**Kick-off: cart-moving robot for small warehouses**

We sell picking equipment through dealers. Their customers walk wire carts up and down the aisles all day and want that walking gone. They need an autonomous mobile robot that drives under a picking cart, couples to it unaided, takes it where it is needed and lets it go. Plan on 1,000 a year.

**The cart is given.** It is a wire shelf cart of 610 × 1,219 mm, 1.75 m tall and 34 kg empty. It stands on four swivel castors of 125 mm, with post centres 566 × 1,174 mm apart. Its lowest wires are 564 mm over the floor, and two trusses run lengthwise under the lowest shelf, 240 mm apart. Whatever must be added to the cart for coupling is part of this job.

**Duty**
- Move 100 kg of bins and goods at 1.75 m/s.
- Run 16 hours on a charge, and recharge by itself within 75 minutes.
- Dry, dusty indoor floors, whose level varies by up to 4 mm under robot and cart.
- Turn on the spot, uncoupled, within a 660 mm circle, because charging bays are tight.
- No more than 95 kg, the limit of the dealers' van hoists.

**People.** Pickers share the aisles. The robot must stop for them, show where it is and what it is doing, and suit certification to ISO 3691-4.

**Service.** Dealers' technicians carry hand tools only. A worn tyre or a battery should take them no more than 15 minutes. A robot that has stopped must be freed from its cart and pushed aside without a lifting device.

**Cost.** Dealers can sell this if parts and assembly stay below $9,000 a robot. Tooling has to be sensible for 1,000 a year.

Processes and suppliers are open.

---

## What the cart and the aisle demand

The moving mass is 74 kg of robot (my budget), 34 of cart and 100 of load: 208 kg.

- **Rolling:** at 2% of the whole weight of 2,040 N, cart and robot drag about 41 N.
- **Starting:** 208 kg × 0.75 m/s² = 156 N. With drag that is 197 N, or 7.9 N m at each of two 160 mm wheels.
- **Speed:** 1.75 m/s ÷ (π × 0.16 m) = 209 rpm.
- **Way in:** the cart's castors can swing about 100 mm inward. That leaves some 365 mm between them at the cart's end, but over 950 mm at its long side. The robot must enter from the side, and turn underneath to move the cart lengthwise.

## Tow or lift, and where the wheels go

| Choice | Taken | Alternative, and why it loses |
|---|---|---|
| Moving the cart | Tow it on its own castors | Lifting needs 134 × 9.81 = 1,315 N and puts a 1.75 m tower on a small base |
| Drive wheels | Two at mid-length, four castors | An axle 200 mm further back sweeps at least 2 × (200 + 282) = 964 mm; the limit is 660 |
| Motor | Direct drive inside the wheel | A motor, gearbox and brake in line would reach into the battery's bay |
| Suspension | Upright slides | On a 100 mm arm, 100 N of drive at 80 mm radius shifts 80 N of a 200 N wheel load |
| Battery | Lithium iron phosphate, 17.5 kg | Lead at 35 Wh/kg and 80% use weighs 59 kg: the robot reaches 115 kg |
| Chassis | Welded laser-cut steel | A cast frame adds tooling and machined seats to the cost |
| Scanner | One in front, and one to be added at the rear | One alone costs less, but leaves the rear unwatched |

The plan is a near-circle, 565 mm long and 528 mm over the wheels. Its farthest corner lies 298 mm from the centre.

## Keeping the drive wheels on the floor

Each hub motor gives 8 N m rated and 22 N m peak, at up to 250 rpm. Two springs of 1.7 N/mm, compressed by 43 mm, give 146 N. With about 54 N of wheel and carrier, each wheel presses 200 N. At a friction of 0.7 the pair grips 280 N, against the 197 N needed.

The carrier slides on two 16 mm rods in ball bushes, 10 mm up and 12 mm down. The axle is 42CrMo4, 17 mm at the carrier with an 8 mm bore for the leads. If one wheel bears half of weight and coupling force, 468 N × 64 mm ÷ 459 mm³ = 65 MPa. Even trebled for the shoulder's notch and for bumps, that is 195 MPa, against a fatigue limit of some 450 MPa for this steel, quenched and tempered.

The wheel runs on a 6004 and a 6003 bearing. The tyre sits on its own rim, held by six screws, so it comes off through the arch without opening the motor.

## Two pins that follow the cart

Two 20 mm pins, 80 mm apart, rise into an acetal plate under the shelf. The plate hangs below the trusses on a spacer of 190 mm box section, which fits between them. Four sockets at 90° let the robot couple along the cart or across it. A socket's mouth is 34 mm wide and a pin's tip 6 mm, so the tip still enters when it is 14 mm off.

Each pin stands on a spring of 105 N and can move 7 mm up and 27 mm down from its working height. Up, the head stays 10 mm below the dock; down, the pins clear it by 10 mm.

- **Lift force:** two springs and about 24 N of head make 234 N, against 300 N rated. If both pins miss under an unloaded shelf, they are pushed in 26 mm and the force rises to about 330 N, within the 400 N peak. Under a shelf that sags by more than 1 mm they reach their stops first, and the lift stalls: the controller must then cut its current and lower the pins, which has still to be programmed and tried.
- **Drive:** 900 rpm × 20/30 × 2 mm lead = 20 mm/s. The Tr14 × 2 screw is self-locking, so the lift needs no brake.

## Stopping with a tall cart behind

The brakes hold 6 N m each: 150 N at the floor, 0.72 m/s², and 2.1 m from full speed. The cart reaches 384 mm ahead of the scanner, so the stop field must cover that too, plus reaction time.

The castors bear 726 + 210 − 400 = 536 N. With the front pair 178 mm ahead, they resist 95 N m. The cart pushes 97 N at 0.53 m and the robot 53 N at an assumed 0.2 m: 62 N m. Brakes of 8 N m would stop in 1.6 m, but make it 83 N m. An emergency stop bypasses the controller, and if they came 15% too strong they would tip the robot. The motors could brake harder still. At their rated 8 N m it holds, but narrowly, so the controller keeps to rated torque with a cart, and to 0.5 m/s² in bends.

## Materials and processes

| Pieces | Material | Process, and what it asks |
|---|---|---|
| Floor plate, walls, rails, castor shelves | Steel S235 | Laser, some bent; tabs and slots locate them for welding |
| Deck | Aluminium 6061 | Laser, tapped, anodised |
| Module frame, hood, camera, charge, panel and sensor brackets | Aluminium 5052 | Laser and bend; radius of one thickness |
| Drum, wheel cap, rim | Aluminium 6061 | Turned; the drum's bearing, encoder and magnet seats open to one side |
| Axle, docking pins | 42CrMo4 | Turned; pins hardened and ground |
| Wheel carrier, yoke, head, lift stand | Aluminium 6061 | Milled; bores that must align are cut in one set-up, or in the yoke reamed in a jig |
| Skirts, bands, rims, upper covers | ABS | Moulded; 3 mm walls, drafted, parted where they can draw |
| Lamp lenses | Polycarbonate | Moulded |
| Tyre | TPU | Moulded, bonded to its rim |
| Charge block | PA6-GF30 V0 | Milled |
| Dock plate | Acetal | Routed |

The side skirts are one piece used twice, and so are the side bands. That saves two moulds.

Bought: motor parts, brakes, bearings, castors, battery, scanner, cameras, computer, safety controller, lift motor and screw.

## Energy and wiring

The robot takes 73 W standing and 60 W more when towing, half of the time: 103 W. Of 1,792 Wh it uses 95%: 16.5 h. Replacing 1,702 Wh at 70 A and 25.6 V, while the robot itself draws 73 W, takes 59 minutes, hence 100 A fuses and 16 mm² cable.

Motor leads leave through the hollow axle and rise in a slack bow, which takes up the suspension's travel, to a plug over the wheel well. The lift module has one 16-pole plug, reached through a hand hole in the deck. Stop button and scanner reach the safety controller on two channels each.

## Building it and getting back in

Weld and paint the chassis, then bolt on the castors. Lower each hub motor and carrier onto its rods and close the well with the spring bracket. Next come fuses, contactors and drivers, the electronics shelf, front and side skirts, tyres, deck, lift and hood. The battery slides in from the rear, and the rear skirt closes it in.

That skirt comes off with four screws, and the battery with four more, once their cables are undone. To free a cart, a long 5 mm key goes down through dock and head into the lead screw; 21½ turns lower the full stroke. A key over the stop button opens the brakes while it is held.

## Check against the brief

- **Cart:** the fit is met; 528 mm wide, the robot enters through the 950 mm of the long side, and the dock's 190 mm spacer fits between trusses 240 mm apart. Coupling unaided is to be tested: scanner and post markers must bring the pins within 14 mm.
- **100 kg at 1.75 m/s:** met by calculation; holding the speed takes 1.6 N m a wheel, of 8 N m rated. Starting at 0.75 m/s² takes 7.9 N m, so any extra mass means a gentler start.
- **16 hours:** missed with the rear scanner. Without it the sum gives 16.5 h, to be tested, if the robot tows half of the time, at about 1 m/s on average; the scanner's 6 W leaves 15.6 h. The battery must grow to 80 Ah, for 17.8 h when new, and 16 h with a tenth of its capacity worn away; how soon that comes must be asked of its maker. Built like the present one it would be 41 mm longer, into the room of the cables behind it: these must be rerouted, or a denser battery found.
- **Recharge in 75 minutes:** to be tested; 59 minutes if the current holds to the end, 68 with the larger battery. Doing so by itself isn't shown: the robot has its contacts, but the charging station and its plug have yet to be designed.
- **Dry, dusty floors:** a shaft seal closes each hub motor; to be tested. Fan and floor vents have no filter: they need one, or the boards a coating.
- **4 mm of unevenness:** to be tested. I estimate that a loaded shelf sags 4.5 mm. Together that is 8.5 mm, and the grommet on the head leaves 9. If the measured sag is larger, the dock's spacer must be shortened.
- **660 mm circle:** met, 596 mm.
- **95 kg:** to be weighed. The pieces as drawn come to about 80 kg, above my 74 kg budget but within the limit. The larger battery adds 2.5 kg and the second scanner 0.8.
- **People and ISO 3691-4:** missed at the rear, and low down in front. Lamps, floor light, sounder and front scanner are fitted; certification is to be tested. The front scanner looks out at least 262 mm over the floor, above the standard's lying test body of 200 mm: it must move down, behind a new opening in the covers. Cameras and charge contacts have to make room for it, and the cart's post markers must move down too. Nothing watches the rear, though the robot backs out of its charging bay and swings the cart's tail in bends. A second safety scanner must cover it: the stop button and brake key have to make room for it, and the safety controller needs one more socket.
- **Tyre or battery in 15 minutes:** to be tested; six screws, and eight besides the cables. For a tyre, that side must also be propped up by more than the wheel's 12 mm of droop; a way to do so with hand tools has to be found.
- **Freeing a stopped robot:** missed with a dead battery: the cart still comes free, but the brakes stay on. Until then the key opens them, and 5% of the charge is kept back for it. The bin over the key hole must be lifted out first. The brakes need a hand release that works without current; its way out past the sprung carriers has to be worked out.
- **$9,000, and tooling for 1,000 a year:** not costed; parts, assembly and moulds must be priced before release. The welded chassis and shared side mouldings serve it; the second scanner adds to it.

The model that follows doesn't have the rear scanner, the lowered front scanner, the brakes' hand release, the larger battery, the dust protection or the charging station yet. The first three hold up its release; the others are needed for their tests.

design.py (build123d, millimetres) builds the pieces and their assembly, and ends with product, the parts list, where each made piece names the folder of its shop programs. Its other words: bodies: what moves as one, the first standing still; joins: how the copies of a body hold; joints: a tree, each at 0 in the pose drawn; stops: copies that meet at the end of a range; couples: gears, screws, belts and cables; followers: pushed along until they touch; rolls: how it runs on the floor; springs: their two ends; cables: drawn only; order: each copy with the way it comes from, and how far; show: about six seconds of the product at work; along: threaded on before the wire is fixed; carries: the load of its use; yearly: how many are made in a year; spec: the ratings, loads, sizes and flows of such a product; drives: what moves each axis; tools: tool points with their payload; unit: two parts of one bought reducer or screw. Part 1 of 4:

FILE: design.py
"""Zebra a mobile robot that drives under a wire picking cart, raises two pins into its dock and tows it. The front is -x."""

import functools
import math

from build123d import *


# Plan: two arcs, cut flat at the sides and at both ends. An inset is measured inward from this outline.
ARC_X, ARC_R = 28, 270
HALF_W, HALF_L = 254, 282
SEAM, SEAM_GAP = 120, 0.3  # skirts and band also part behind the wheels, so that each draws from its mould
WALL = 3
DRAFT = 0.7
SLOPE = math.tan(math.radians(DRAFT))
ROOT = WALL / 2  # radius of the mouldings' inside corners
SHUT_OFF = 4  # lean of the edges at which a mould's halves shut on each other
SHUT_SLOPE = math.tan(math.radians(SHUT_OFF))

# Covers; a section is a list of (height, inset)
SKIRT_LOW, LEDGE = 38, 259
SKIRT_OUT = [(36, 16), (54, 3), (250, 3), (261, 10)]
SKIRT_IN = [(36, 20), (55, 6), (249, 6), (261, 14)]
SKIRT_LIP, LEDGE_LIP = 28, 32
TAB_W, TAB_REACH = 12, (7, 45)  # width at the tip; from the screw to the tip and to the root
END_LOW_SCREW, END_TOP_SCREW, END_TAB_REACH = (200, 168), (187, 190), (21, 15)
SIDE_LOW_SCREW, SIDE_TOP_SCREW = (102, 226), (108, 229)  # a side skirt comes off from outside: two screws from below, one on the open ledge at its front
SIDE_LEDGE = [(SEAM, 184), (84, 184), (74, 220)]
ARCH_R, FENDER_R, FENDER_CROWN, FENDER_Y = 86, 110, 91, 263
BAND_TOP, BAND_SIDE, BAND_LOW = 248, 211, 134
FRONT_CHEEK, REAR_CHEEK = (160, 183), (212, 231)  # half widths of a band's deep part, at its foot and its shoulder
REAR_NOTCH = [(73, 151), (110, BAND_TOP + 2)]
LAMP_Z, LAMP_H, LAMP_SLANT = 189, 76, 17
FRONT_LAMP, REAR_LAMP = (146, 28), (201, 24)  # y of the middle, width seen along x
LAMP_SEAT = 262
LAMP_BOARD = (32, 86)
LENS_GROW, LENS_PLAY = 1.2, 0.3  # a front lens is so much larger than its lamp's outline, and its window larger again
LENS_GATE_POCKET, LENS_GATE_LIP = (164, 8, 1), 1  # y, width and height of the pocket behind a window's upper edge that takes the gate's vestige
PORT_Y, PORT_Z, PORT_X, LINER, LINER_PLAY = 55, (59, 237), 267, 2.5, 0.3
CAMERA_WINDOW, CHARGE_WINDOW = (47, 165, 233), (37, 76, 158)
TOWER_Y, TOWER_TOP, TOWER_BACK = 80, 327, 267
NICHE_Y, NICHE_X, NICHE_Z = 66, 243, (187, 215, 315)
NICHE_SCREW = (52, 303)
ISOLATOR_NOTCH = (178, 56)  # a hand reaches the isolator through the right flank: x of the notch's end, its height
STOP_Z, STOP_HOLE = 267, 22.3  # IEC 60947-5-1 panel hole
RELEASE_KEY, RELEASE_Z, RELEASE_TRAVEL = (27, 12), 292, 2  # the pale key over the stop button frees the brakes while it is held
SOCKET_Z, PANEL_DEPTH = 168, 22
SOCKETS = {"Network socket": (-46, 17, 15), "Display socket": (0, 19, 9), "USB sockets": (47, 17, 17)}  # y, width, height
UPPER_Z, UPPER_INSET = (260, 351), 6.5
UPPER_CORE_DRAFT, CABLE_NOTCH = 1.1, (14, 334)  # the notch passes the scanner's cables: its width and its floor
WEDGE = [(-182, 0.3), (-182, 43), (-203, 46), (-85, HALF_W - UPPER_INSET)]
WEDGE_BLEND = 40
TAPE_Z, TAPE_T, TAPE_END, TAPE_R = (265, 315), 0.4, 92, 6
RIM_LOW, DECK_LOW, DECK_TOP, DECK_INSET, RIM_FLANGE = 328, 354, 360, 7, 30
RIM_OUT = [(RIM_LOW, 0), (353, 0.5), (DECK_TOP, 5.5)]
RIM_IN = [(RIM_LOW - 1, 3), (DECK_LOW - WALL, 3.5)]
DECK_SEAT = [(DECK_LOW, DECK_INSET - 0.2), (DECK_TOP + 1, DECK_INSET - 0.4)]
FRONT_RIM_SCREWS = [(-150, 217), (-254, 100)]
REAR_RIM_SCREWS = [(-60, 233), (100, 233), (234, 140)]
RIM_HOLE = 5.5  # for M4, with room for the shrinkage of a long moulding
BAND_GATE, UPPER_GATE, GATE_RELIEF = (0, 243), (20, 233), 9  # where sprues stood, and the pockets over their scars
DECK_GRID = [(x, 190) for x in (-100, -50, 0, 50, 100)]  # M5 for accessories, shut with set screws

# Chassis
FLOOR_Z, FLOOR_T, FLOOR_INSET = 43, 8, 18
FLOOR_TOP = FLOOR_Z + FLOOR_T
PLATE_T, HEAVY_T = 4, 6  # the heavy plate takes the castors' and the suspension's loads
BAY_X, BAY_Y = 115, 114
WALL_Y = BAY_Y + HEAVY_T
SHELF_Z, SHELF_INSET = 250, 16
SHELF_TOP = SHELF_Z + PLATE_T
BULKHEAD_Y, BULKHEAD_FLANGE = 222, 148
SIDE_WAY, SIDE_WAY_Y = (56, (188, 232)), 182  # cable ways in a bulkhead, over the wheel wells: width, heights
WELL_Y, ROOF_Z = 244, 176
WHEEL_BAYS = [(48, WALL_Y + 4), (86, 198)]  # half length and inner edge of the floor's openings for brake and tyre; a spanner reaches the axle nut through the first
TENON, TENON_PLAY = 20, 0.2  # tabs and slots locate the plates for welding
FLOOR_TENON_X, WALL_TENON_Z = 70, (140, 225)
CASTOR_AT, CASTOR_WELL = (196, 108), 86  # as far out as they swivel inside the skirt
CASTOR_D, CASTOR_W, CASTOR_H, CASTOR_TRAIL, CASTOR_PLATE, CASTOR_HOLES = 50, 20, 70, 18, 60, 48
CASTOR_PLATE_LOW = CASTOR_H - 2.5  # its screws end 0.5 under the shelf's top, over which the battery slides
CASTOR_SHELF_X, CASTOR_SHELF_Y, CASTOR_FOOT_Y = 254, 146, 42
CASTOR_SHELF_TOP = CASTOR_H + HEAVY_T
POST_AT, POST_FLATS, POST_STUD, WELD_NUT, DRIVER_HOLE = (134, 100), 17, 15, (14, 6.5), 20  # the deck's screws are reached through the module frame
WELD_NUT_HOLE, WELD_NUT_COLLAR = 10.5, (10.4, 0.9)  # DIN 929 M8: its collar centres it
BATTERY, BATTERY_X, BATTERY_PLAY, RAIL_Y = (286, 200, 158), 33, 3, 75  # it slides out to the rear, over the castor shelf
BATTERY_SCREW = (109, (100, 206))
CONTACTOR_AT, CONTACTOR_HOLES = (165, 36), 27
MAIN_FUSE_AT, FRONT_FUSE_AT, SOUNDER_AT, RESISTOR_AT, BOX_HOLES = (132, 200), (17, 200), (-140, 130), (0, 152), 26  # y, z
FUSE_BOX, RESISTOR_BOX = (28, 40, 30), (16, 40, 14)
ISOLATOR_AT, ISOLATOR_HOLE, ISOLATOR_H, ISOLATOR_HOLES = (149, 188, 111), 36, 34, 28
VENT = 36
UNDERLIGHT_Y, UNDERLIGHT_HOLES = 60, 35
BRACKET_T = 3
CHARGE_BLOCK, CHARGE_X, CHARGE_Z, CHARGE_POCKET = (70, 78, 25), 266, 117, (44, 58, 14)
CHARGE_POCKET_R, CHARGE_LEAD_IN, CHARGE_TAP_DEPTH = 4.5, 2, 14
CHARGE_SCREW, CHARGE_FOOT_SCREW, CONTACT, CONTACT_Y = 29, (219, 28), (14, 48, 4), 14
PILOT_AT = (0, 10)  # the pilot contact lies in the pocket's floor, 4 behind the other two: it makes last and breaks first
CAMERA, CAMERA_TILT, CAMERA_RIDGE, CAMERA_OFFSET, CAMERA_HOLES = (90, 25, 25), 15, (250, 199), 14, 22.5  # they stand forward in their window, so that the liner is out of their view
CAMERA_FOOT_SCREW = (206, 30)

# Wheel: lengths along its axle are measured from the robot's middle
WHEEL_D, AXLE_Z = 160, 80
TYRE = (205, 253)
TYRE_SEAT, RIM_BORE, RIM_FACE, RIM_EDGE, RIM_PLAY = 144, 112, 262.5, 2, 0.08  # the rim carries the tyre, and draws off the drum through the arch
CAP_D, CAP_SCREW_R, CAP_RIM, CAP_TOP = 136, 63, 258.5, 264
DRUM_D, DRUM, ROTOR_D, STATOR_D, STACK = 137 - RIM_PLAY, (204, 255), 115, 104, (222, 247)
AIR_GAP, MAGNET_T = 0.5, 2  # the rest of the rotor's ring is back iron
INNER_BEARING, OUTER_BEARING = (20, 42, 12), (17, 35, 10)  # 6004 and 6003
INNER_AT, OUTER_AT, DRUM_FLOOR, CAP_SPIGOT = 198, 250, 210, 252
HUB_D, HUB_FLATS, HUB, HUB_BOSS, SEAL = 42, 38, (179, 194), 60, (25, 32, 4)
SPACER = (20, 25, 30)  # IR 20 x 25 x 30: the axle nut clamps the 6004's inner ring through it, and the seal runs on it
DRUM_KEEPER_R, DRUM_KEEPER_WASHER, DRUM_KEEPER_DEPTH = 24, (3.2, 9, 0.8), 8  # three ISO 7093 washers hold the 6004's outer ring on its shoulder
ENCODER_RING, ENCODER_RECESS = (58, 74, 3), (74.1, 1.5)  # the recess is turned with the bearing's seat, and centres the ring
BRAKE_D, BRAKE_END, BRAKE_R, BRAKE_ANGLES = 87, 191, 36, (60, 120, 240, 300)  # screwed on from outside
BRAKE_TAP_DEPTH, BRAKE_PLUG = 12, (8, 6, 10)  # the plug: diameter and depth of its nose, height of its body
AXLE_END, AXLE_SEAT, AXLE_FLAT, AXLE_BORE, AXLE_THREAD, STATOR_SEAT, LEAD_HOLE = 135, 17, 7.5, 8, 16, 22, (8, 216)
KEY, AXLE_WASHER = (6, 20, 3.5, 2.8), (17, 30, 3)  # DIN 6885 A: width, length, depths in shaft and hub; ISO 7089
HALL_AT, HALL_R, HALL_SCREW = 216.3, (27, 52), (45, 50)  # the encoder chip stands 0.5 from its ring
LATCH_R, LATCH_ANGLES, LATCH_NOTCH = 50.5, (-40, 0, 40), (4.6, 6)  # the Hall latches stand in three slot mouths, facing the magnets
WAVE_SPRING = (17.2, 22, 2.8)  # free 6 long, it takes up the lengths between the bearings and presses them with 120 N; drawn as the room that it takes
BOARD_T = 1.6

# Suspension: each wheel slides upright on two rods
WEB_Y, WEB_T, WEB_TOP, WEB_BOSS = 145, 20, 116, 44
WEB_MID, WEB_OUT = WEB_Y + WEB_T / 2, WEB_Y + WEB_T
SLIDE_AT, SLIDE_D, SLIDE_TAP_DEPTH, BALL_BUSH = (66, 164), 16, 20, (28, 37)  # LM16UU
TOWER_X, TOWER_T, CARRIER_R = (46, 86), 38, 8.5
BUFFER, BUFFER_GRIP, BUMP, DROOP = (30, 5), 0.4, 10, 12
TOWER_Z = (FLOOR_TOP + BUFFER[1] + DROOP, ROOF_Z - BUFFER[1] - BUMP)
SPRING_AT, SEAT_T, SPRING_D, SPRING_WIRE, SPRING_COILS, SPRING_FREE = (26, 154), 2, 22, 2, 12, 99  # with its own weight a wheel presses 200 N, and 160 N at full droop
SPRING_LENGTH = ROOF_Z - WEB_TOP - 2 * SEAT_T
ROOF_SCREW, ROOF_HOLE, ROOF_HOLE_D = (80, 198), (0, 148), 24
SET_SCREW_WELL = 14  # the axle's set screw is reached from below
WHEEL_SOCKET_AT, WHEEL_SOCKET, WHEEL_PLUG, PLUG_NOSE = (0, 222, 14), (16, 36), (12.5, 26), (10, 12)  # the plug passes grommet, axle nut and axle seat with its wheel

# Motor drivers, upright on the front bulkhead
DRIVER, DRIVER_AT, BOARD_EDGE, STANDOFF = (120, 80), (100, 176), 5, 8
DRIVER_PLUGS = {"supply": (24, 29), "motor": (24, -29), "brake": (-13, -33), "sensors": (-36, -33), "bus": (-45, 33), "speed": (-27.5, 33)}
HEAVY_PITCH = 10  # Mini-Fit Sr.

# Electronics on the shelf: x, y, half the distance between the screws
COMPUTER, COMPUTER_SCREW = (150, 160, 55), (55, 87)
POWER_BOARD, POWER_AT = (150, 100), (0, 162)
POWER_PLUGS = {"supply": (64, 4), "computer": (56, -41), "switch": (42, -42), "safety": (28, -42), "computer bus": (13, -42), "left bus": (1, -42), "right bus": (-12, -42), "battery bus": (-24, -42),
               "keypad": (-41, -42), "module": (-65, 0), "front lamps": (-42, 42), "rear lamps": (-28, 42), "underlights": (-12, 42), "release": (2, 42), "sounder": (16, 42), "fan": (30, 42), "charge contactor": (44, 42)}
LAMP_PLUG, HALL_PLUG = 20, (32, -32)
SAFETY_AT, SWITCH_AT, IMU_AT, ANTENNA_AT = (-40, -160, 42), (42, -160, 42), (-105, 0, 22), (175, 122, 22)
SAFETY, SWITCH, JACK_PITCH, JACK_DEPTH, COMPUTER_JACK_Z = (68, 68, 48), (60, 68, 26), 10.5, 10, 20
MODULE_SOCKET_AT, MODULE_SOCKET, MODULE_PLUG_H = (-134, 20, 29), (28, 44, 40), 36
FAN_AT, FAN, FAN_HOLES = (176, -116), 60, 50
SHELF_NOTCH = (186, 76)
SHELF_HOLE, SHELF_HOLE_D = (96, 150), 30
SCANNER_X, SCANNER_BODY, SCANNER_HOLES, SCANNER_Z = -226, 80, 56, (262, 312)

# Docking module
HOOD = [(-218, DECK_TOP), (-218, 413), (-92, 468), (92, 468), (225, 392), (225, DECK_TOP)]
HOOD_Y, HOOD_T, PANEL_T = 137, 2, 1
PANEL = [(-216, 362), (-89, 426), (164, 426), (224, 392), (224, 362)]
PANEL_SCREWS, HOOD_SCREW_Z = [(-151, 381), (180, 381)], 378
LIGHT_Z, LIGHT_SLOT, LIGHT_SCREW = 388, (70, 18), (-190, 46)
FRAME_TOP, FRAME_X, FRAME_WALL, FRAME_SCREW, FRAME_PLAY = DECK_TOP + BRACKET_T, 205, 392, (170, 105), 0.8
HOOD_PAD = (4.5, 14, FRAME_PLAY)  # 1 thick, squeezed: the pads take up the play round each hood screw
HAND_HOLE = ((-168, -92), 144)  # through frame and deck, to plug in the module and the scanner
STROKE = 43  # up, the head stands 10 under the dock; down, the pins clear it by 10
NECK, NECK_R, NECK_Z, YOKE_SCREW, HEAD_SCREW = (100, 120), 12, (424, 500), (24, 439), (12, 480)
NECK_WALL, SEAT_WALL, PLUG_PLAY = 5, 3.5, 0.1  # the tube is milled to size at both ends
HEAD_TOP, HEAD_LOW, HEAD_EDGE, HOOD_GAP = 508, 468, 1.5, 4  # the head is flush with the neck: the hood lifts off over it
NECK_SEAT = tuple(size - 2 * SEAT_WALL for size in NECK)
PLUG, PLUG_R, PLUG_EDGE = tuple(size - 2 * PLUG_PLAY for size in NECK_SEAT), NECK_R - SEAT_WALL, 1
YOKE_TOP, NUT_D, NUT_FLANGE, NUT_SCREW_X, NUT_POCKET = 453, 22, (36, 4), 14.5, (38, 46, 8)  # the yoke stands on the nut's flange
NUT_SEAT = NECK_Z[0] + NUT_POCKET[2]
PIN_D, PIN_Y, PIN_TOP, PIN_POINT, PIN_COLLAR, PIN_BORE = 20, 40, 544, (6, 9), (25, 454, 474), (15, 529)
PIN_RISE, PIN_SINK = 7, 27  # sprung against the floors of their sockets, the pins follow the cart up and down
PIN_BUSH, PIN_WELL, PIN_SPRING_D, PIN_WIRE, PIN_COILS, PIN_SPRING_FREE = (23, 25), 27, 14, 1.8, 32, 160  # 105 N each: the cart holds the robot down, and still stands on its castors when empty
PIN_SWITCH_Z, PIN_SWITCH_GAP, FINE_PITCH = 458, 1, 1  # each switch, M8 x 1 to IEC 60947-5-2, sees its pin's collar only while the pin is up in a socket
ROD_D, ROD_X, ROD_Z, ROD_BUSH, ROD_WASHER = 16, 32, (FRAME_TOP, YOKE_TOP + 2), 18, (6.4, 18, 1.6)  # the washers stop the yoke 1 past its stroke
STAND_X, STAND_Y, STAND_TOP, STAND_SCREW = 48, (-86, 122), 379, (34, 73)
LIFT_BEARING, KEEPER_Y = (8, 22, 7), 15.5  # 608
MOTOR_Y, MOTOR_D, MOTOR_L, MOTOR_SEAT, MOTOR_BOSS, MOTOR_PCD, MOTOR_SLIDE = 95, 36, 72, 369, 22, 28, (-4, 2)  # it slides in to take the belt, and out to tension it
PILOT_FLOOR, SHAFT_WAY = MOTOR_SEAT - 3, 14  # the recess for the motor's boss is blind: the heads of its screws bear on the floor under it
SCREW_D, LEAD, BELT_Z, BELT_W, BELT_PITCH, TEETH, BELT_WAY = 14, 2, 348, 6, 2, (30, 20), (34, (-17, 116))
PULLEY_LOW, BEARING_NUT = BELT_Z - 1.5, (8, 13, 4)  # ISO 4035 M8 x 1: through the pulley's hub it clamps the 608's inner ring against the screw's shoulder
END_THREAD = (PULLEY_LOW - BEARING_NUT[2] - 1.5, PULLEY_LOW + 2)
KEY_SOCKET, KEY_HOLE = (5, 6), 12  # without power, a long 5 mm key goes down through dock and head into the screw: 17 turns free the cart
SENSOR_X, SENSOR_Z, SENSOR_FOOT_SCREW, CART_SENSOR_X = 62, (385, 420), (86, 12), 72

# Cart
CART_POST, POST_D, POST_Z = (587, 283), 25.4, (157, 1755)
GROOVE_PITCH, GROOVES = 25.4, range(-16, 46)  # counted from the lowest shelf
CART_SHELVES = [604 + GROOVE_PITCH * groove for groove in (0, 18, 32, 45)]
COLLAR, MAT_DROP, WIRE, WIRE_PITCH, TRUSS = (35, 40), 6, 3, 25, 30
RUNNER_Y = (120, 205)  # the wires that carry the mat; the inner pair, beside the dock, is trussed like the rim
SLEEVE_D, BEAD = (31, 28.5), (-12, 2, 0.5)  # taper; place, width and depth of the bead that sits in the post's groove
MAT = CART_SHELVES[0] - MAT_DROP
CART_WHEEL, CART_TRAIL, CART_SWIVELS = (125, 32), 38, (187, 65, 245, -25)
BAND_Z = (240, 335)
BIN_L, BIN_FRONT = 457, -335
BLUE_BIN, RED_BIN, CLEAR_BIN = (210, 222), (279, 254), (419, 279)
DOCK, DOCK_R, DOCK_Z, DOCK_EDGE, DOCK_TUBE, DOCK_WALL = 210, 30, (518, 548), 1, 190, 4
SOCKET_D, DOCK_LEAD_IN = 22, 6
DOCK_SCREW, DOCK_NUT_WELL = (75, 87), (20, 15)  # the bolts stand between the mat's wires, against the spacer's walls
WIRE_NOTCH, SPACER_TOP = 4, MAT - 0.5  # the mat's wires lie in notches of the spacer
CLAMP, CLAMP_T, CLAMP_HOLES = 240, 5, (50, 62.5)
SIGN = (279, 216)

SIDES = (-1, 1)
CUT, KEEP = Mode.SUBTRACT, Mode.INTERSECT
CLEAR = {3: 3.4, 4: 4.5, 5: 5.5, 6: 6.6, 8: 9}  # ISO 273, medium
CLINCH = {4: (5.4, 0.9, 7.9, 2), 8: (10.5, 1.4, 12.7, 5.5)}  # self-clinching nuts: hole, shank, diameter, height
RIM_WASHER = (4.3, 12, 1)  # ISO 7093
DOCK_NUT, DOCK_NUT_COLLAR = (6, 10, 5.2), (9, 7)  # ISO 7040
LEAD_IN = 0.5
EDGE_BREAK, THIN_EDGE_BREAK = 0.4, 0.25  # on cut edges that a hand meets, and on those of 1 mm sheet
TIGHT = 0.02  # a bearing's or rod's seat in aluminium is so much smaller
SUNK_HEAD = 2.24  # ISO 10642: head diameter over thread diameter


# Features. Each acts on the part that is being built.


def both(*places):
    """Places in plan, each with its mirror image across the robot's middle."""
    return [(x, side * y) for x, y in places for side in SIDES]


def corners(x, y):
    return both((-x, y), (x, y))


def around(r, angles):
    return [(r * math.cos(math.radians(a)), r * math.sin(math.radians(a))) for a in angles]


def span(size, middle=0):
    return middle - size / 2, middle + size / 2


def mirrored(half):
    """The closed outline of which these points are one half."""
    return [*half, *((-u, v) for u, v in reversed(half) if u)]


def across(axis, at):
    """The sketch plane square to an axis; its coordinates are the other two, in the order x, y, z."""
    return {"x": Plane.YZ.offset(at), "y": Plane.XZ.offset(-at), "z": Plane.XY.offset(at)}[axis]


def shape(points, r=0):
    with BuildSketch(mode=Mode.PRIVATE) as sketch:
        with BuildLine():
            FilletPolyline(*points, radius=r, close=True) if r else Polyline(*points, close=True)
        make_face()
    return sketch.face()


def oblong(u, v, r=0):
    return shape([(u[0], v[0]), (u[1], v[0]), (u[1], v[1]), (u[0], v[1])], r)


def slots(axis, d, places, travel, start, end):
    """Long holes that reach from each place along y by the two lengths of travel."""
    with BuildSketch(mode=Mode.PRIVATE) as sketch, Locations([(u, v + sum(travel) / 2) for u, v in places]):
        SlotCenterToCenter(travel[1] - travel[0], d, rotation=90)
    add([raised(axis, face, start, end) for face in sketch.faces()], mode=CUT)


def raised(axis, face, start, end, draft=0):
    """A face drawn out along an axis; with draft it narrows toward the end."""
    plane, way = across(axis, start), Vector(*(float(axis == a) for a in "xyz")) * (end - start)
    if not draft:
        return Solid.extrude(plane * face, way)
    rim = face.outer_wire().offset_2d(-abs(end - start) * math.tan(math.radians(draft)), kind=Kind.INTERSECTION)
    return Solid.make_loft([plane * face.outer_wire(), across(axis, end) * rim], ruled=True)


def slab(axis, face, start, end, mode=Mode.ADD, draft=0):
    add(raised(axis, face, start, end, draft), mode=mode)


def block(x, y, z, mode=Mode.ADD, r=0):
    slab("z", oblong(x, y, r), *z, mode)


def rods(axis, d, places, start, end, mode=Mode.ADD):
    add([raised(axis, Face(Wire.make_circle(d / 2, Plane((*p, 0)))), start, end) for p in places], mode=mode)


def holes(axis, d, places, start, end):
    rods(axis, d, places, start, end, CUT)


def countersinks(d, places, top, low):
    """Holes along z for ISO 10642 screws, from the face at top."""
    head, way = SUNK_HEAD * d / 2, math.copysign(1, top - low)
    holes("z", CLEAR[d], places, low, top)
    add([Solid.make_cone(head, 0, head, Plane((*p, top), z_dir=(0, 0, -way))) for p in places], mode=CUT)


def lead_ins(d, places, z, way):
    """Chamfers at the mouths of bores that run from z along way."""
    add([Solid.make_cone(d / 2 + LEAD_IN, d / 2 - LEAD_IN, 2 * LEAD_IN, Plane((*p, z), z_dir=(0, 0, way))) for p in places], mode=CUT)


def turned(profile, mode=Mode.ADD):
    """A section of (radius, z) turned about z."""
    revolve(Plane.XZ * shape(profile), Axis.Z, mode=mode)


def ring(bore, d, start, end):
    turned([(bore / 2, start), (d / 2, start), (d / 2, end), (bore / 2, end)])


def end_face(body, axis, end):
    """A body's first (0) or last (-1) face along an axis."""
    return body.faces().sort_by(axis)[end]


def rounded(body, edges, r=ROOT):
    return body.solid().fillet(r, edges)


def folded(points, t):
    """The section of a sheet whose outside runs through points, turning clockwise, bent at a radius of one thickness."""
    corners = [Vector(p) for p in points]
    runs = [(b - a).normalized() for a, b in zip(corners, corners[1:])]
    rights = [run.cross(Vector(0, 0, 1)) for run in runs]
    ends = [(corners[0], corners[0] + rights[0] * t)]
    with BuildSketch(mode=Mode.PRIVATE) as sketch:
        with BuildLine():
            for corner, a, b in zip(corners[1:], rights, rights[1:]):
                centre = corner + (a + b) * 2 * t / (1 + a.dot(b))
                ends += [(centre - right * 2 * t, centre - right * t) for right in (a, b)]
                for r in (2 * t, t):
                    ThreePointArc(centre - a * r, centre - (a + b).normalized() * r, centre - b * r)
            ends.append((corners[-1], corners[-1] + rights[-1] * t))
            for a, b in (ends[0], ends[-1], *(pair for start, end in zip(ends[::2], ends[1::2]) for pair in zip(start, end))):
                Line(a, b)
        make_face()
    return sketch.face()


def plan(inset):
    with BuildSketch(mode=Mode.PRIVATE) as sketch:
        SlotCenterToCenter(2 * ARC_X, 2 * (ARC_R - inset))
        Rectangle(2 * (HALF_L - inset), 2 * (HALF_W - inset), mode=KEEP)
    return sketch.face()


def section_outline(section, size):
    return [(0, section[0][0]), *((size - inset, z) for z, inset in section), (0, section[-1][0])]


def end_bodies(section):
    """A section swept round an end's arc, and along its flat."""
    arc = Solid.revolve(Plane.XZ.move(Pos(ARC_X, 0, 0)) * shape(section_outline(section, ARC_R)), 360, Axis((ARC_X, 0, 0), (0, 0, 1)))
    return arc, raised("y", shape(section_outline(section, HALF_L)), -ARC_R, ARC_R)


def hull(section):
    """The solid within the plan, with the given section all round."""
    arc, flat = end_bodies(section)
    with BuildPart(mode=Mode.PRIVATE) as body:
        add(arc)
        add(flat, mode=KEEP)
        slab("x", shape(mirrored(section_outline(section, HALF_W)[1:-1])), 0, ARC_R + ARC_X, KEEP)
        mirror(about=Plane.YZ)
    return body.part


# Covers. The end pieces are built facing +x; those of the front are turned round in the assembly.


def end_taper(wall):
    """Top and bottom of an end skirt, which close in toward its face."""
    tip = ARC_X + ARC_R
    fall = (tip - SEAM) * SLOPE
    return shape([(SEAM + SEAM_GAP, SKIRT_LOW + wall), (tip, SKIRT_LOW + wall + fall), (tip, LEDGE - wall - fall), (SEAM + SEAM_GAP, LEDGE - wall)])


def lamp_outline(lamp, side, grow=0):
    y, width = lamp
    up, half = LAMP_H / 2 + grow, width / 2 + grow
    lean = up * math.tan(math.radians(LAMP_SLANT))
    return shape([(side * (y + u), LAMP_Z + v) for u, v in ((-half - lean, -up), (half - lean, -up), (half + lean, up), (lean - half, up))], 4 + grow / 2)


def lamp_seat(lamp, side):
    """The flat behind a lamp's window; z looks outward, y along the slant."""
    turn = side * math.degrees(math.asin((lamp[0] - 2) / LAMP_SEAT))
    return Pos(ARC_X, 0, LAMP_Z) * Rot(0, 0, turn) * Plane.YZ.offset(LAMP_SEAT).location * Rot(0, 0, -side * (LAMP_SLANT + 4))


def niche(grow=0):
    """The recess for the stop button, with its sloping sill."""
    foot, knee, top = NICHE_Z
    face, deep = HALF_L - WALL, HALF_L - WALL - NICHE_X
    with BuildPart(mode=Mode.PRIVATE) as room:
        slab("x", oblong(span(2 * (NICHE_Y + grow)), (foot - 20, top + grow), 5 + grow), HALF_L, NICHE_X - grow, draft=2)
        sill = lambda x: foot + (face - x) * (knee - foot) / deep - grow * math.hypot(deep, knee - foot) / deep
        slab("y", shape([(HALF_L, sill(HALF_L)), (HALF_L, TOWER_TOP), (NICHE_X - 9, TOWER_TOP), (NICHE_X - 9, sill(NICHE_X - 9))]), -TOWER_Y, TOWER_Y, KEEP)
        fillet(room.edges().filter_by(lambda edge: edge.center().X < HALF_L - 1), ROOT + grow)
    return room.part


def tower(wall):
    grow = (HALF_L - SEAM) * SLOPE - wall
    return raised("x", oblong(span(2 * (TOWER_Y + grow)), (BAND_SIDE, TOWER_TOP + grow)), SEAM + SEAM_GAP, HALF_L - WALL - wall, DRAFT)


def port_outline(grow):
    return oblong(span(2 * (PORT_Y + grow)), (PORT_Z[0] - grow, PORT_Z[1] + grow), max(4 + grow, 2))


def port(grow=0):
    """The recess for the cameras and the charge contacts."""
    room = raised("x", port_outline(grow), HALF_L, PORT_X - grow, 1)
    return rounded(room, end_face(room, Axis.X, 0).edges(), ROOT + grow)


def recess_edges(body, x):
    """The edges in which a recess meets a cover's flat face at x."""
    face = body.faces().filter_by(Axis.X).filter_by_position(Axis.X, x - 0.1, x + 0.1).sort_by(SortBy.AREA)[-1]
    return [edge for wire in face.inner_wires() for edge in wire.edges()]


@functools.cache
def skirt_outside(front):
    with BuildPart() as body:
        add(hull(SKIRT_OUT))
        slab("y", end_taper(0), -ARC_R, ARC_R, KEEP)
        if not front:
            add(tower(0))
        add(port() if front else niche(), mode=CUT)
        if front:  # room for the root of the band's liner
            fillet(recess_edges(body.part, HALF_L - WALL), ROOT)
    return body.part


def tab_outline(x, y):
    tip, root = x - TAB_REACH[0], x + TAB_REACH[1]
    wide = TAB_W / 2 + (root - tip) * SHUT_SLOPE
    return shape([(tip, y - TAB_W / 2), (root, y - wide), (root, y + wide), (tip, y + TAB_W / 2)])


def tab(x, y, reach, face, way):
    """A pad round a screw, drafted along x, that meets a plate's face at the plate's edge; way: 1 under the floor, -1 on the shelf."""
    tip, root = x - TAB_REACH[0], x + TAB_REACH[1]
    section = shape([*((u, face + way * (u - x - reach) * SLOPE) for u in (tip, root)), (root, face - way * 20), (tip, face - way * 20)])
    return raised("y", section, *span(2 * TAB_W, y)) & raised("z", tab_outline(x, y), 0, DECK_TOP)


def top_opening(front):
    """In plan: the front ledge's notch for the deck's posts, or the rear's opening, which runs out to the tower's back."""
    with BuildSketch(mode=Mode.PRIVATE) as opening:
        if front:
            half = [(SEAM, POST_AT[1] + 16), (POST_AT[0] + 16, POST_AT[1] + 12)]
        else:
            half = [(NICHE_X, TOWER_Y + 12), (TOWER_BACK, TOWER_Y + 2)]
            add(plan(LEDGE_LIP))
        add(shape([*((x, -y) for x, y in half), *reversed(half)]))
    return opening.face()


def skirt_room(front):
    lamp = FRONT_LAMP if front else REAR_LAMP
    taper = raised("y", end_taper(WALL), -ARC_R, ARC_R)
    creased = lambda edge: edge.center().X > SEAM + 1 and abs(edge.center().Y) < ARC_R - 1 and abs((edge % 0.5).Z) < 0.1
    with BuildPart(mode=Mode.PRIVATE) as room:
        for body, mode in zip(end_bodies(SKIRT_IN), (Mode.ADD, KEEP)):  # rounded one by one, so that arcs and flat meet in a mitre
            tapered = body & taper
            add(rounded(tapered, tapered.edges().filter_by(creased)), mode=mode)
        slab("z", plan(SKIRT_LIP), 0, AXLE_Z)
        slab("z", top_opening(front), BAND_TOP, DECK_TOP)
        if not front:
            hollow = tower(WALL)
            add(rounded(hollow, hollow.edges().filter_by(lambda edge: edge.center().X > SEAM + 1)))
        add(port(WALL) if front else niche(WALL), mode=CUT)
        fillet(recess_edges(room.part, HALF_L - 2 * WALL), ROOT)
        for side in SIDES:  # tabs that seat on the floor plate and on the shelf, and the flats for the lamp boards
            for (x, y), reach, face, way in zip((END_LOW_SCREW, END_TOP_SCREW), END_TAB_REACH, (FLOOR_Z, SHELF_TOP), (1, -1)):
                add(tab(x, side * y, reach, face, way), mode=CUT)
            seat = lamp_seat(lamp, side) * Solid.make_box(140, 140, 20, Plane((-70, -70, 0)))
            add(seat & raised("x", lamp_outline(lamp, side, 8), HALF_L, SEAM, 1), mode=CUT)
    return room.part


NICHE_SCREWS = [(y, NICHE_SCREW[1]) for y in span(2 * NICHE_SCREW[0])]


def isolator_notch():
    (end, high), z = ISOLATOR_NOTCH, ISOLATOR_AT[2]
    return raised("x", oblong((ISOLATOR_AT[1], ARC_R), span(high, z)), SEAM, end, 2)


def end_moulding(front):
    with BuildPart() as skirt:
        add(skirt_outside(front))
        add(skirt_room(front), mode=CUT)
        for side in SIDES:
            slab("x", lamp_outline(FRONT_LAMP if front else REAR_LAMP, side, -3), SEAM, HALF_L, CUT, DRAFT)
        if front:
            for half, low, high in (CAMERA_WINDOW, CHARGE_WINDOW):
                slab("x", oblong(span(2 * half), (low, high), 3), PORT_X - WALL - 1, PORT_X + 1, CUT)
        else:
            holes("x", STOP_HOLE, [(0, STOP_Z)], NICHE_X - WALL - 1, NICHE_X + 1)
            slab("x", oblong(span(RELEASE_KEY[0]), span(RELEASE_KEY[1], RELEASE_Z), 1), NICHE_X - WALL - 1, NICHE_X + 1, CUT)
            for y, wide, high in SOCKETS.values():
                slab("x", oblong(span(wide, y), span(high, SOCKET_Z), 1), HALF_L - 2 * WALL - 1, HALF_L, CUT)
            slab("x", oblong(span(16), span(6, sum(NICHE_Z[:2]) / 2), 2), NICHE_X, HALF_L, CUT, 1)  # for the keypad's tail
            holes("x", CLEAR[4], NICHE_SCREWS, NICHE_X - WALL - 1, NICHE_X + 1)
            add(isolator_notch(), mode=CUT)
    return skirt.part


def end_skirt(front):
    with BuildPart() as skirt:
        add(end_moulding(front))
        holes("z", CLEAR[4], both(END_LOW_SCREW), 0, FLOOR_Z + 1)
        if front:
            holes("z", CLEAR[4], both(END_TOP_SCREW), SHELF_TOP - 1, LEDGE)
    return skirt.part


def make_front_skirt():
    return end_skirt(True)


def make_rear_skirt():
    return end_skirt(False)


def side_body(wall):
    """A side skirt's outside, or with its wall the room behind it."""
    back, half, skin = SIDE_LEDGE[0][1], SEAM + wall, HALF_W - WALL - wall
    fall, section = (FENDER_Y - back) * SLOPE, SKIRT_IN if wall else SKIRT_OUT
    taper = raised("x", shape([(back, SKIRT_LOW + wall), (FENDER_Y, SKIRT_LOW + wall + fall), (FENDER_Y, LEDGE - wall - fall), (back, LEDGE - wall)]), -half, half)
    with BuildPart(mode=Mode.PRIVATE) as fender:
        profile = [(0, back), (FENDER_R + 3 - wall / 3, back), (FENDER_R - wall / 3, skin), (FENDER_CROWN - wall / 3, FENDER_Y - wall), (0, FENDER_Y - wall)]
        revolve(Plane.XY.offset(AXLE_Z) * shape(profile), Axis((0, 0, AXLE_Z), (0, 1, 0)))
        add(taper, mode=KEEP)
        if wall:
            fillet(end_face(fender.part, Axis.Z, 0).edges().filter_by_position(Axis.Y, back + 1, FENDER_Y), ROOT)
    with BuildPart(mode=Mode.PRIVATE) as body:
        slab("x", shape([(back, section[0][0]), *((HALF_W - inset, z) for z, inset in section), (back, section[-1][0])]), -half, half)
        add(taper, mode=KEEP)
        if wall:
            fillet(body.edges().filter_by(Axis.X).filter_by_position(Axis.Y, back + 1, FENDER_Y), ROOT)
        add(fender.part)
        if not wall:  # the ends turn in to meet the arcs of the end skirts
            slab("z", shape(mirrored([(SEAM, back), (SEAM, skin - 0.8), (SEAM - 4, skin + 0.8), (SEAM - 4, FENDER_Y + 1)])), 0, LEDGE, KEEP)
    return body.part


def wheel_arch():
    deep = FENDER_Y - SIDE_LEDGE[0][1]
    return Solid.make_cone(ARCH_R, ARCH_R + deep * SHUT_SLOPE, deep, Plane((0, FENDER_Y, AXLE_Z), z_dir=(0, -1, 0)))


SIDE_LEDGE_NOTCH, SIDE_LIP_Y = mirrored([(SEAM + 1, SIDE_LEDGE[0][1] - 1), *SIDE_LEDGE[1:]]), SIDE_LOW_SCREW[1] - 8


def side_moulding():
    with BuildPart() as skirt:
        add(side_body(0))
        seats = ((SIDE_LOW_SCREW, FLOOR_INSET, FLOOR_Z, 1), (SIDE_TOP_SCREW, SHELF_INSET, SHELF_TOP, -1))
        tabs = [Rot(0, 0, 90) * tab(y, end * x, HALF_W - inset - y, face, way) for (x, y), inset, face, way in seats for end in SIDES]
        add(side_body(WALL) - tabs, mode=CUT)
        slab("z", shape(SIDE_LEDGE_NOTCH), SHELF_Z, LEDGE + 1, CUT)
        block(span(2 * SEAM + 2), (0, SIDE_LIP_Y), (0, AXLE_Z), CUT)
        add(wheel_arch(), mode=CUT)
    return skirt.part


def make_side_skirt():
    with BuildPart() as skirt:
        add(side_moulding())
        holes("z", CLEAR[4], [(end * SIDE_LOW_SCREW[0], SIDE_LOW_SCREW[1]) for end in SIDES], 0, FLOOR_Z + 1)
        holes("z", CLEAR[4], [(end * SIDE_TOP_SCREW[0], SIDE_TOP_SCREW[1]) for end in SIDES], SHELF_TOP - 1, LEDGE)
    return skirt.part


def band_outline(cheek, grow=0):
    return mirrored([(cheek[0] + grow, BAND_LOW - grow), (cheek[1] + grow, BAND_SIDE - grow), (ARC_R, BAND_SIDE - grow), (ARC_R, BAND_TOP + grow)])


def front_band_outside():
    with BuildPart() as body:
        add(hull([(BAND_LOW - 5, 0), (BAND_TOP - 2, 0), (BAND_TOP + 2, 2)]))
        slab("x", shape(band_outline(FRONT_CHEEK, 1), 5), SEAM + SEAM_GAP, HALF_L + 1, KEEP, DRAFT)
    return body.part


def liner_bore(end):
    """The liner's bore, which widens both ways from the band's back."""
    return raised("x", port_outline(-LINER - LINER_PLAY), HALF_L - WALL, end, -1)


def make_front_band():
    """Lime band of the front, with the liner of the camera and charge recess."""
    back, (y, wide, high) = HALF_L - WALL, LENS_GATE_POCKET
    window_top = LAMP_Z + LAMP_H / 2 + LENS_GROW + LENS_PLAY
    with BuildPart(mode=Mode.PRIVATE) as liner:
        block((back, HALF_L), span(2 * (PORT_Y + WALL)), (PORT_Z[0] - WALL, PORT_Z[1] + WALL))
        slab("x", port_outline(-LINER_PLAY), back, PORT_X + LINER_PLAY, draft=1)
        fillet(recess_edges(liner.part, back), ROOT)
        fillet(end_face(liner.part, Axis.X, 0).edges(), ROOT - LINER_PLAY)
    with BuildPart() as band:
        add(front_band_outside())
        slab("z", plan(WALL), 0, LEDGE, CUT)
        add(liner.part & front_band_outside())
        add(liner.part & raised("x", port_outline(-LINER_PLAY), back, PORT_X, 1))
        add([liner_bore(end) for end in (PORT_X, HALF_L + 1)], mode=CUT)
        holes("x", GATE_RELIEF - 2, [BAND_GATE], back, back + 0.6)
        for side in SIDES:
            slab("x", lamp_outline(FRONT_LAMP, side, LENS_GROW + LENS_PLAY), SEAM, HALF_L, CUT, DRAFT)
            pocket = raised("x", oblong(span(wide, side * y), (window_top - wide, window_top + high)), SEAM, HALF_L, DRAFT)
            add(pocket & raised("z", plan(LENS_GATE_LIP), 0, LEDGE), mode=CUT)
    return band.part


def rear_band_wall(inset):
    low, high = BAND_LOW - 10, BAND_TOP + 10
    return hull([(z, inset - (BAND_TOP - z) * SLOPE) for z in (low, high)])


def rear_notch(start=SEAM):
    return raised("x", shape(mirrored([*REAR_NOTCH, (REAR_NOTCH[1][0], LEDGE + 9)]), 4), start, HALF_L + 5)


def rear_lamp_windows(end=HALF_L):
    return [raised("x", lamp_outline(REAR_LAMP, side, -0.4), SEAM + 20, end, -DRAFT) for side in SIDES]


def make_rear_band():
    """Lime band round the rear."""
    with BuildPart() as band:
        add(rear_band_wall(0))
        add(rear_band_wall(WALL), mode=CUT)
        slab("x", shape(band_outline(REAR_CHEEK), 5), SEAM + SEAM_GAP, HALF_L + 5, KEEP)
        add(rear_notch(), mode=CUT)
        add(rear_lamp_windows(), mode=CUT)
    return band.part


def make_side_band():
    """Lime band over a wheel, taped to the side skirt along its whole length."""
    with BuildPart() as band:
        slab("y", oblong(span(2 * SEAM), (BAND_SIDE, BAND_TOP)), HALF_W - WALL, HALF_W, draft=1)
    return band.part


def lens(lamp, side):
    with BuildPart() as pane:
        slab("z", plan(0), BAND_LOW, BAND_TOP)
        slab("x", lamp_outline(lamp, side, LENS_GROW if lamp == FRONT_LAMP else -0.4), SEAM, HALF_L, KEEP, DRAFT)
        slab("z", plan(WALL), BAND_LOW, BAND_TOP, CUT)
    return pane.part


def make_front_left_lens():
    return lens(FRONT_LAMP, 1)


def make_front_right_lens():
    return lens(FRONT_LAMP, -1)


def make_rear_left_lens():
    return lens(REAR_LAMP, -1)


def make_rear_right_lens():
    return lens(REAR_LAMP, 1)


def upper_body(inset, low, high, wedge=WEDGE[1:], draft=DRAFT):
    """Both upper covers as one solid: the plan, cut back in a wedge to the scanner, leaning in toward the top."""
    with BuildSketch(mode=Mode.PRIVATE) as outline:
        add(plan(UPPER_INSET))
        half = [*wedge, (WEDGE[-1][0], ARC_R), (ARC_R * 2, ARC_R)]
        add(shape([*half, *((x, -y) for x, y in reversed(half))]), mode=KEEP)
        fillet(outline.vertices().filter_by(lambda corner: abs(corner.X - WEDGE[-1][0]) < 0.1), WEDGE_BLEND)
    rims = [Pos(0, 0, z) * outline.face().outer_wire().offset_2d(-inset - (z - UPPER_Z[0]) * math.tan(math.radians(draft)) - 0.01, kind=Kind.INTERSECTION) for z in (low, high)]
    return Solid.make_loft(rims, ruled=True)


def cable_notch():
    wide, floor = CABLE_NOTCH
    return raised("z", oblong(span(wide, WEDGE[0][0] + wide / 2 - 1), span(wide)), floor, UPPER_Z[1] + 1, -SHUT_OFF)


def upper_cover(side):
    low, high = UPPER_Z
    body, room = upper_body(0, low, high), upper_body(WALL, low - 1, high - WALL, draft=UPPER_CORE_DRAFT)
    upright = lambda solid, x, y: [solid.edges().sort_by_distance((x, hand * y, (low + high) / 2))[0] for hand in SIDES]
    room = rounded(room, upright(room, *WEDGE[2]), ROOT + 0.5)
    with BuildPart() as cover:
        add(rounded(body, upright(body, *WEDGE[1])))
        add(rounded(room, end_face(room, Axis.Z, -1).edges()), mode=CUT)
        inner = [(WEDGE[0][0] + 12, 0), (WEDGE[0][0] + 12, 60), (-72, 222), (110, 222), (185, 175), (235, 110), (245, 0)]
        slab("z", shape([*((x, side * y) for x, y in inner)]), high - WALL - 1, high + 1, CUT, -2)
        end = TOWER_Y + 1
        slab("z", shape([(x, side * y) for x, y in ((-ARC_R, WEDGE[0][1]), (0, WEDGE[0][1]), (SEAM, end), (HALF_L, end), (HALF_L, ARC_R), (-ARC_R, ARC_R))]), low - 1, high + 1, KEEP)
        add(cable_notch(), mode=CUT)
        holes("z", RIM_HOLE, [(x, side * y) for x, y in REAR_RIM_SCREWS], high - WALL, high)
    return cover.part


def make_left_upper_cover():
    return upper_cover(-1)


def make_right_upper_cover():
    return upper_cover(1)


def reflective_tape(side, front=False):
    """Two lengths a side, which meet in line with the seam of rim and band."""
    low, high = TAPE_Z
    with BuildPart(mode=Mode.PRIVATE) as strip:
        block((-ARC_R, -SEAM - SEAM_GAP) if front else (-SEAM, SEAM), (side * (WEDGE[2][1] + 4), side * ARC_R), TAPE_Z)
        if not front:
            slab("x", oblong((side * TAPE_END, side * ARC_R), TAPE_Z, TAPE_R), SEAM, HALF_L)
    with BuildPart() as tape:
        add(upper_body(-TAPE_T, low - 1, high + 1, WEDGE[2:]))
        add(upper_body(0, low - 2, high + 2, WEDGE[2:]), mode=CUT)
        add(strip.part, mode=KEEP)
    return tape.part


def rim(x, screws):
    with BuildPart() as trim:
        add(hull(RIM_OUT))
        for section, end in ((RIM_IN, -1), (DECK_SEAT, 0)):
            room = hull(section)
            add(rounded(room, end_face(room, Axis.Z, end).edges()), mode=CUT)
        slab("z", plan(RIM_FLANGE), RIM_LOW, DECK_TOP, CUT)
        block(span(SCANNER_BODY + 2, SCANNER_X), span(SCANNER_BODY + 2), (RIM_LOW, DECK_TOP), CUT, 3)
        block(x, span(2 * ARC_R), (RIM_LOW, DECK_TOP), KEEP)
        holes("z", RIM_HOLE, both(*screws), RIM_LOW, DECK_TOP)
        if x[1] > UPPER_GATE[0]:
            holes("z", GATE_RELIEF, both(UPPER_GATE), RIM_LOW, DECK_TOP)
    return trim.part


def make_front_rim():
    return rim((-HALF_L - 1, -SEAM - SEAM_GAP), FRONT_RIM_SCREWS)


def make_rear_rim():
    return rim((-SEAM, HALF_L + 1), REAR_RIM_SCREWS)


# Chassis: a weldment of floor plate, side walls, battery rails, bulkheads, castor shelves and their feet

FLOOR_TAPS = [*corners(*END_LOW_SCREW), *corners(*SIDE_LOW_SCREW), *corners(UNDERLIGHT_HOLES, UNDERLIGHT_Y)]
CASTOR_SCREWS = [(x + u, y + v) for x, y in both(CASTOR_AT) for u, v in corners(CASTOR_HOLES / 2, CASTOR_HOLES / 2)]
BATTERY_SCREWS = [(y, z) for y in span(2 * BATTERY_SCREW[0]) for z in BATTERY_SCREW[1]]
ISOLATOR_SCREWS = [(ISOLATOR_AT[0], z) for z in span(2 * ISOLATOR_HOLES, ISOLATOR_AT[2])]
SLIDES, SPRING_PLACES = ([(x, y) for x in span(2 * half)] for half, y in (SLIDE_AT, SPRING_AT))
ROOF_SCREWS = [(x, ROOF_SCREW[1]) for x in span(2 * ROOF_SCREW[0])]
FOOT_X, SHELF_TENON_Y = CASTOR_SHELF_X - HEAVY_T / 2, CASTOR_SHELF_Y - 7
BULKHEAD_X = (BAY_X, BAY_X + PLATE_T)


def mortises(axis, size, places, start, end):
    add([raised(axis, oblong(span(size[0] + TENON_PLAY, u), span(size[1] + TENON_PLAY, v)), start, end) for u, v in places], mode=CUT)


def floor_tenons(places, y):
    for x in places:
        block(span(TENON, x), y, (FLOOR_Z + 1, FLOOR_TOP))


def box_screws(*places):
    return [(y, at) for y, z in places for at in span(2 * BOX_HOLES, z)]


def board_holes(size, at=(0, 0)):
    return [(at[0] + u, at[1] + v) for u, v in corners(size[0] / 2 - BOARD_EDGE, size[1] / 2 - BOARD_EDGE)]


def ears(place):
    x, y, half = place
    return [(x, y - half), (x, y + half)]


def plate_faces(plate):
    """A flat plate's underside and top."""
    return plate.faces().sort_by(SortBy.AREA)[-2:].sort_by(Axis((0, 0, 0), (0, 1, 1)))


def openings(face):
    """A face's openings, other than screw holes."""
    return [wire for wire in face.inner_wires() if len(wire.edges()) > 1 or wire.length > 100]

def broken(blank, size=EDGE_BREAK, underside=None):
    """A plate with its cut edges broken on both faces; underside: a larger chamfer along its lower outline."""
    with BuildPart() as plate:
        add(blank)
        for k, outline in enumerate((underside or size, size)):
            chamfer(plate_faces(plate.part)[k].outer_wire().edges(), outline)
            if edges := [edge for wire in openings(plate_faces(plate.part)[k]) for edge in wire.edges()]:
                chamfer(edges, size)
    return plate.part


def floor_blank():
    z = (FLOOR_Z, FLOOR_TOP)
    with BuildPart() as plate:
        slab("z", plan(FLOOR_INSET), *z)
        for half, edge in WHEEL_BAYS:
            for side in SIDES:
                block(span(2 * half), (side * edge, side * ARC_R), z, CUT, 6)
        holes("z", CASTOR_WELL, corners(*CASTOR_AT), *z)
        holes("z", VENT, [(x, 0) for x in span(2 * CHARGE_FOOT_SCREW[0])], *z)
        holes("z", CLEAR[8], corners(*SLIDE_AT), *z)
        holes("z", 4, FLOOR_TAPS, *z)
        mortises("z", (TENON, HEAVY_T), [*corners(FLOOR_TENON_X, BAY_Y + HEAVY_T / 2), *corners(FLOOR_TENON_X, RAIL_Y), (ISOLATOR_AT[0], ISOLATOR_AT[1] + HEAVY_T / 2)], *z)
        mortises("z", (HEAVY_T, TENON), [(x, 0) for x in span(2 * FOOT_X)], *z)
    return plate.part


def make_floor_plate():
    return broken(floor_blank())


def make_side_wall():
    y = span(HEAVY_T)
    with BuildPart() as wall:
        block(span(2 * BAY_X), y, (FLOOR_TOP, SHELF_Z - PLATE_T))
        floor_tenons(span(2 * FLOOR_TENON_X), y)
        for z in WALL_TENON_Z:
            block(span(2 * BULKHEAD_X[1]), y, span(TENON, z))
        holes("y", 6, ROOF_SCREWS, *y)
    return wall.part


def make_battery_rail():
    with BuildPart() as rail:
        block(span(2 * BAY_X), span(HEAVY_T), (FLOOR_TOP, CASTOR_SHELF_TOP))
        floor_tenons(span(2 * FLOOR_TENON_X), span(HEAVY_T))
    return rail.part


def make_isolator_plate():
    x, y, z = ISOLATOR_AT
    faces = (y, y + HEAVY_T)
    with BuildPart() as plate:
        block(span(2 * (x - BULKHEAD_X[1]), x), faces, (FLOOR_TOP, z + ISOLATOR_HOLES + 10))
        floor_tenons([x], faces)
        holes("y", ISOLATOR_HOLE, [(x, z)], *faces)
        holes("y", 4, ISOLATOR_SCREWS, *faces)
    return plate.part


def bulkhead():
    """What both bulkheads have; their wings close the wheel wells."""
    with BuildPart() as wall:
        slab("y", folded([(BAY_X, FLOOR_TOP), (BAY_X, SHELF_Z), (BULKHEAD_FLANGE, SHELF_Z)], PLATE_T), -BULKHEAD_Y, BULKHEAD_Y)
        block(BULKHEAD_X, span(2 * WELL_Y), (FLOOR_TOP, ROOF_Z + PLATE_T))
        for y in span(2 * SIDE_WAY_Y):
            slab("x", oblong(span(SIDE_WAY[0], y), SIDE_WAY[1], 10), *BULKHEAD_X, CUT)
        mortises("x", (HEAVY_T, TENON), [(y, z) for y in span(2 * BAY_Y + HEAVY_T) for z in WALL_TENON_Z], *BULKHEAD_X)
        mortises("x", (2 * (CASTOR_SHELF_Y - SHELF_TENON_Y), HEAVY_T), [(y, CASTOR_H + HEAVY_T / 2) for y in span(2 * SHELF_TENON_Y)], *BULKHEAD_X)
        holes("z", WELD_NUT_HOLE, both(POST_AT), SHELF_Z - PLATE_T, SHELF_Z)
    return wall.part


def make_front_bulkhead():
    with BuildPart() as wall:
        add(bulkhead())
        holes("x", 3, [hole for y in span(2 * DRIVER_AT[0]) for hole in board_holes(DRIVER[::-1], (y, DRIVER_AT[1]))], *BULKHEAD_X)
        holes("x", 4, box_screws(*((y, FRONT_FUSE_AT[1]) for y in span(2 * FRONT_FUSE_AT[0]))), *BULKHEAD_X)
        holes("x", 4, [(y, RESISTOR_AT[1]) for y in span(2 * BOX_HOLES)], *BULKHEAD_X)
        holes("z", CLEAR[5], [(-x, -y) for x, y in ears(MODULE_SOCKET_AT)], SHELF_Z - PLATE_T, SHELF_Z)  # room for the tips of the module socket's screws
    return wall.part


def make_rear_bulkhead():
    with BuildPart() as wall:
        add(bulkhead())
        slab("x", oblong(span(BATTERY[1] + 2 * BATTERY_PLAY), (CASTOR_SHELF_TOP, CASTOR_SHELF_TOP + BATTERY[2] + BATTERY_PLAY), 2), *BULKHEAD_X, CUT)
        holes("x", 5, BATTERY_SCREWS, *BULKHEAD_X)
        holes("x", 4, box_screws(MAIN_FUSE_AT, SOUNDER_AT), *BULKHEAD_X)
    return wall.part


def make_castor_shelf():
    back, edge, z = BAY_X + PLATE_T, CASTOR_SHELF_X, (CASTOR_H, CASTOR_SHELF_TOP)
    with BuildPart() as shelf:
        half = [(back, CASTOR_SHELF_Y), (edge - 24, CASTOR_SHELF_Y), (edge - 8, CASTOR_AT[1]), (edge, CASTOR_FOOT_Y + 4)]
        slab("z", shape([*half, *((x, -y) for x, y in reversed(half))]), *z)
        holes("z", 6, CASTOR_SCREWS, *z)
        for y in span(2 * SHELF_TENON_Y):
            block(BULKHEAD_X, span(2 * (CASTOR_SHELF_Y - SHELF_TENON_Y), y), z)
        holes("z", VENT, [(CHARGE_FOOT_SCREW[0], 0)], *z)
        holes("z", 4, both(*ears((*CONTACTOR_AT, CONTACTOR_HOLES)), CHARGE_FOOT_SCREW), *z)
    return shelf.part


def make_shelf_foot():
    with BuildPart() as foot:
        block(span(HEAVY_T, FOOT_X), span(2 * CASTOR_FOOT_Y), (FLOOR_TOP, CASTOR_H))
        block(span(HEAVY_T, FOOT_X), span(TENON), (FLOOR_Z + 1, FLOOR_TOP))
    return foot.part


FAN_SCREWS = [(FAN_AT[0] + side * FAN_HOLES / 2, FAN_AT[1] - side * FAN_HOLES / 2) for side in SIDES]
LEDGE_SCREWS = [both((-x, y)) for x, y in (END_TOP_SCREW, SIDE_TOP_SCREW)]
UNIT_SCREWS = [*corners(*COMPUTER_SCREW), *ears(SAFETY_AT), *ears(SWITCH_AT), *ears(IMU_AT), *ears(ANTENNA_AT), *ears(MODULE_SOCKET_AT)]


def make_electronics_shelf():
    z = (SHELF_Z, SHELF_TOP)
    with BuildPart() as shelf:
        slab("z", plan(SHELF_INSET), *z)
        block((SHELF_NOTCH[0], HALF_L), span(2 * SHELF_NOTCH[1]), z, CUT, 8)
        holes("z", SHELF_HOLE_D, corners(*SHELF_HOLE), *z)
        holes("z", FAN - 4, [FAN_AT], *z)
        holes("z", CLEAR[8], corners(*POST_AT), *z)
        holes("z", 4, [*LEDGE_SCREWS[0], *LEDGE_SCREWS[1], *UNIT_SCREWS, *FAN_SCREWS], *z)
        holes("z", 3, board_holes(POWER_BOARD, POWER_AT), *z)
        countersinks(4, both((-CAMERA_FOOT_SCREW[0], CAMERA_FOOT_SCREW[1])), SHELF_TOP, SHELF_Z)
    return shelf.part


SCANNER_SCREWS = [(SCANNER_X + u, v) for u, v in corners(SCANNER_HOLES / 2, SCANNER_HOLES / 2)]


PANEL_BRACKET_SCREW = (217, 40)


def module_openings(z):
    block(HAND_HOLE[0], span(HAND_HOLE[1]), z, CUT, 16)
    block(span(BELT_WAY[0]), BELT_WAY[1], z, CUT, 6)


def deck_blank():
    z = (DECK_LOW, DECK_TOP)
    with BuildPart() as deck:
        slab("z", plan(DECK_INSET), *z)
        module_openings(z)
        holes("z", CLINCH[8][0], corners(*STAND_SCREW), *z)
        holes("z", 5, [*both(*DECK_GRID), *corners(*FRAME_SCREW)], *z)
        holes("z", 4, both(*FRONT_RIM_SCREWS, *REAR_RIM_SCREWS, LIGHT_SCREW, SENSOR_FOOT_SCREW, PANEL_BRACKET_SCREW), *z)
        countersinks(8, corners(*POST_AT), DECK_TOP, DECK_LOW)
        countersinks(4, SCANNER_SCREWS, DECK_TOP, DECK_LOW)
    return deck.part


def make_deck():
    """Its lower edge is chamfered to clear the root of the rim's seat."""
    return broken(deck_blank(), underside=ROOT)


def make_panel_bracket():
    """Hangs under the deck and takes the rear skirt's upper screws, so that the skirt comes off by itself."""
    face = NICHE_X - WALL
    with BuildPart() as bracket:
        slab("y", folded([(PANEL_BRACKET_SCREW[0] - 9, DECK_LOW), (face, DECK_LOW), (face, NICHE_SCREW[1] - 9)], BRACKET_T), *span(2 * NICHE_SCREW[0] + 18))
        holes("z", CLEAR[4], both(PANEL_BRACKET_SCREW), DECK_LOW - BRACKET_T, DECK_LOW)
        holes("x", CLINCH[4][0], NICHE_SCREWS, face - BRACKET_T, face)
        slab("x", oblong(span(RELEASE_KEY[0] + 10), span(RELEASE_KEY[1] + 8, RELEASE_Z), 3), face - BRACKET_T, face, CUT)
    return bracket.part


def camera_seat(way):
    """Where a camera sits on its bracket: 1 looks up, -1 down."""
    return Pos(CAMERA_RIDGE[0], 0, CAMERA_RIDGE[1]) * Rot(0, -way * CAMERA_TILT, 0) * Pos(0, 0, way * CAMERA_OFFSET) * Plane.YZ.location
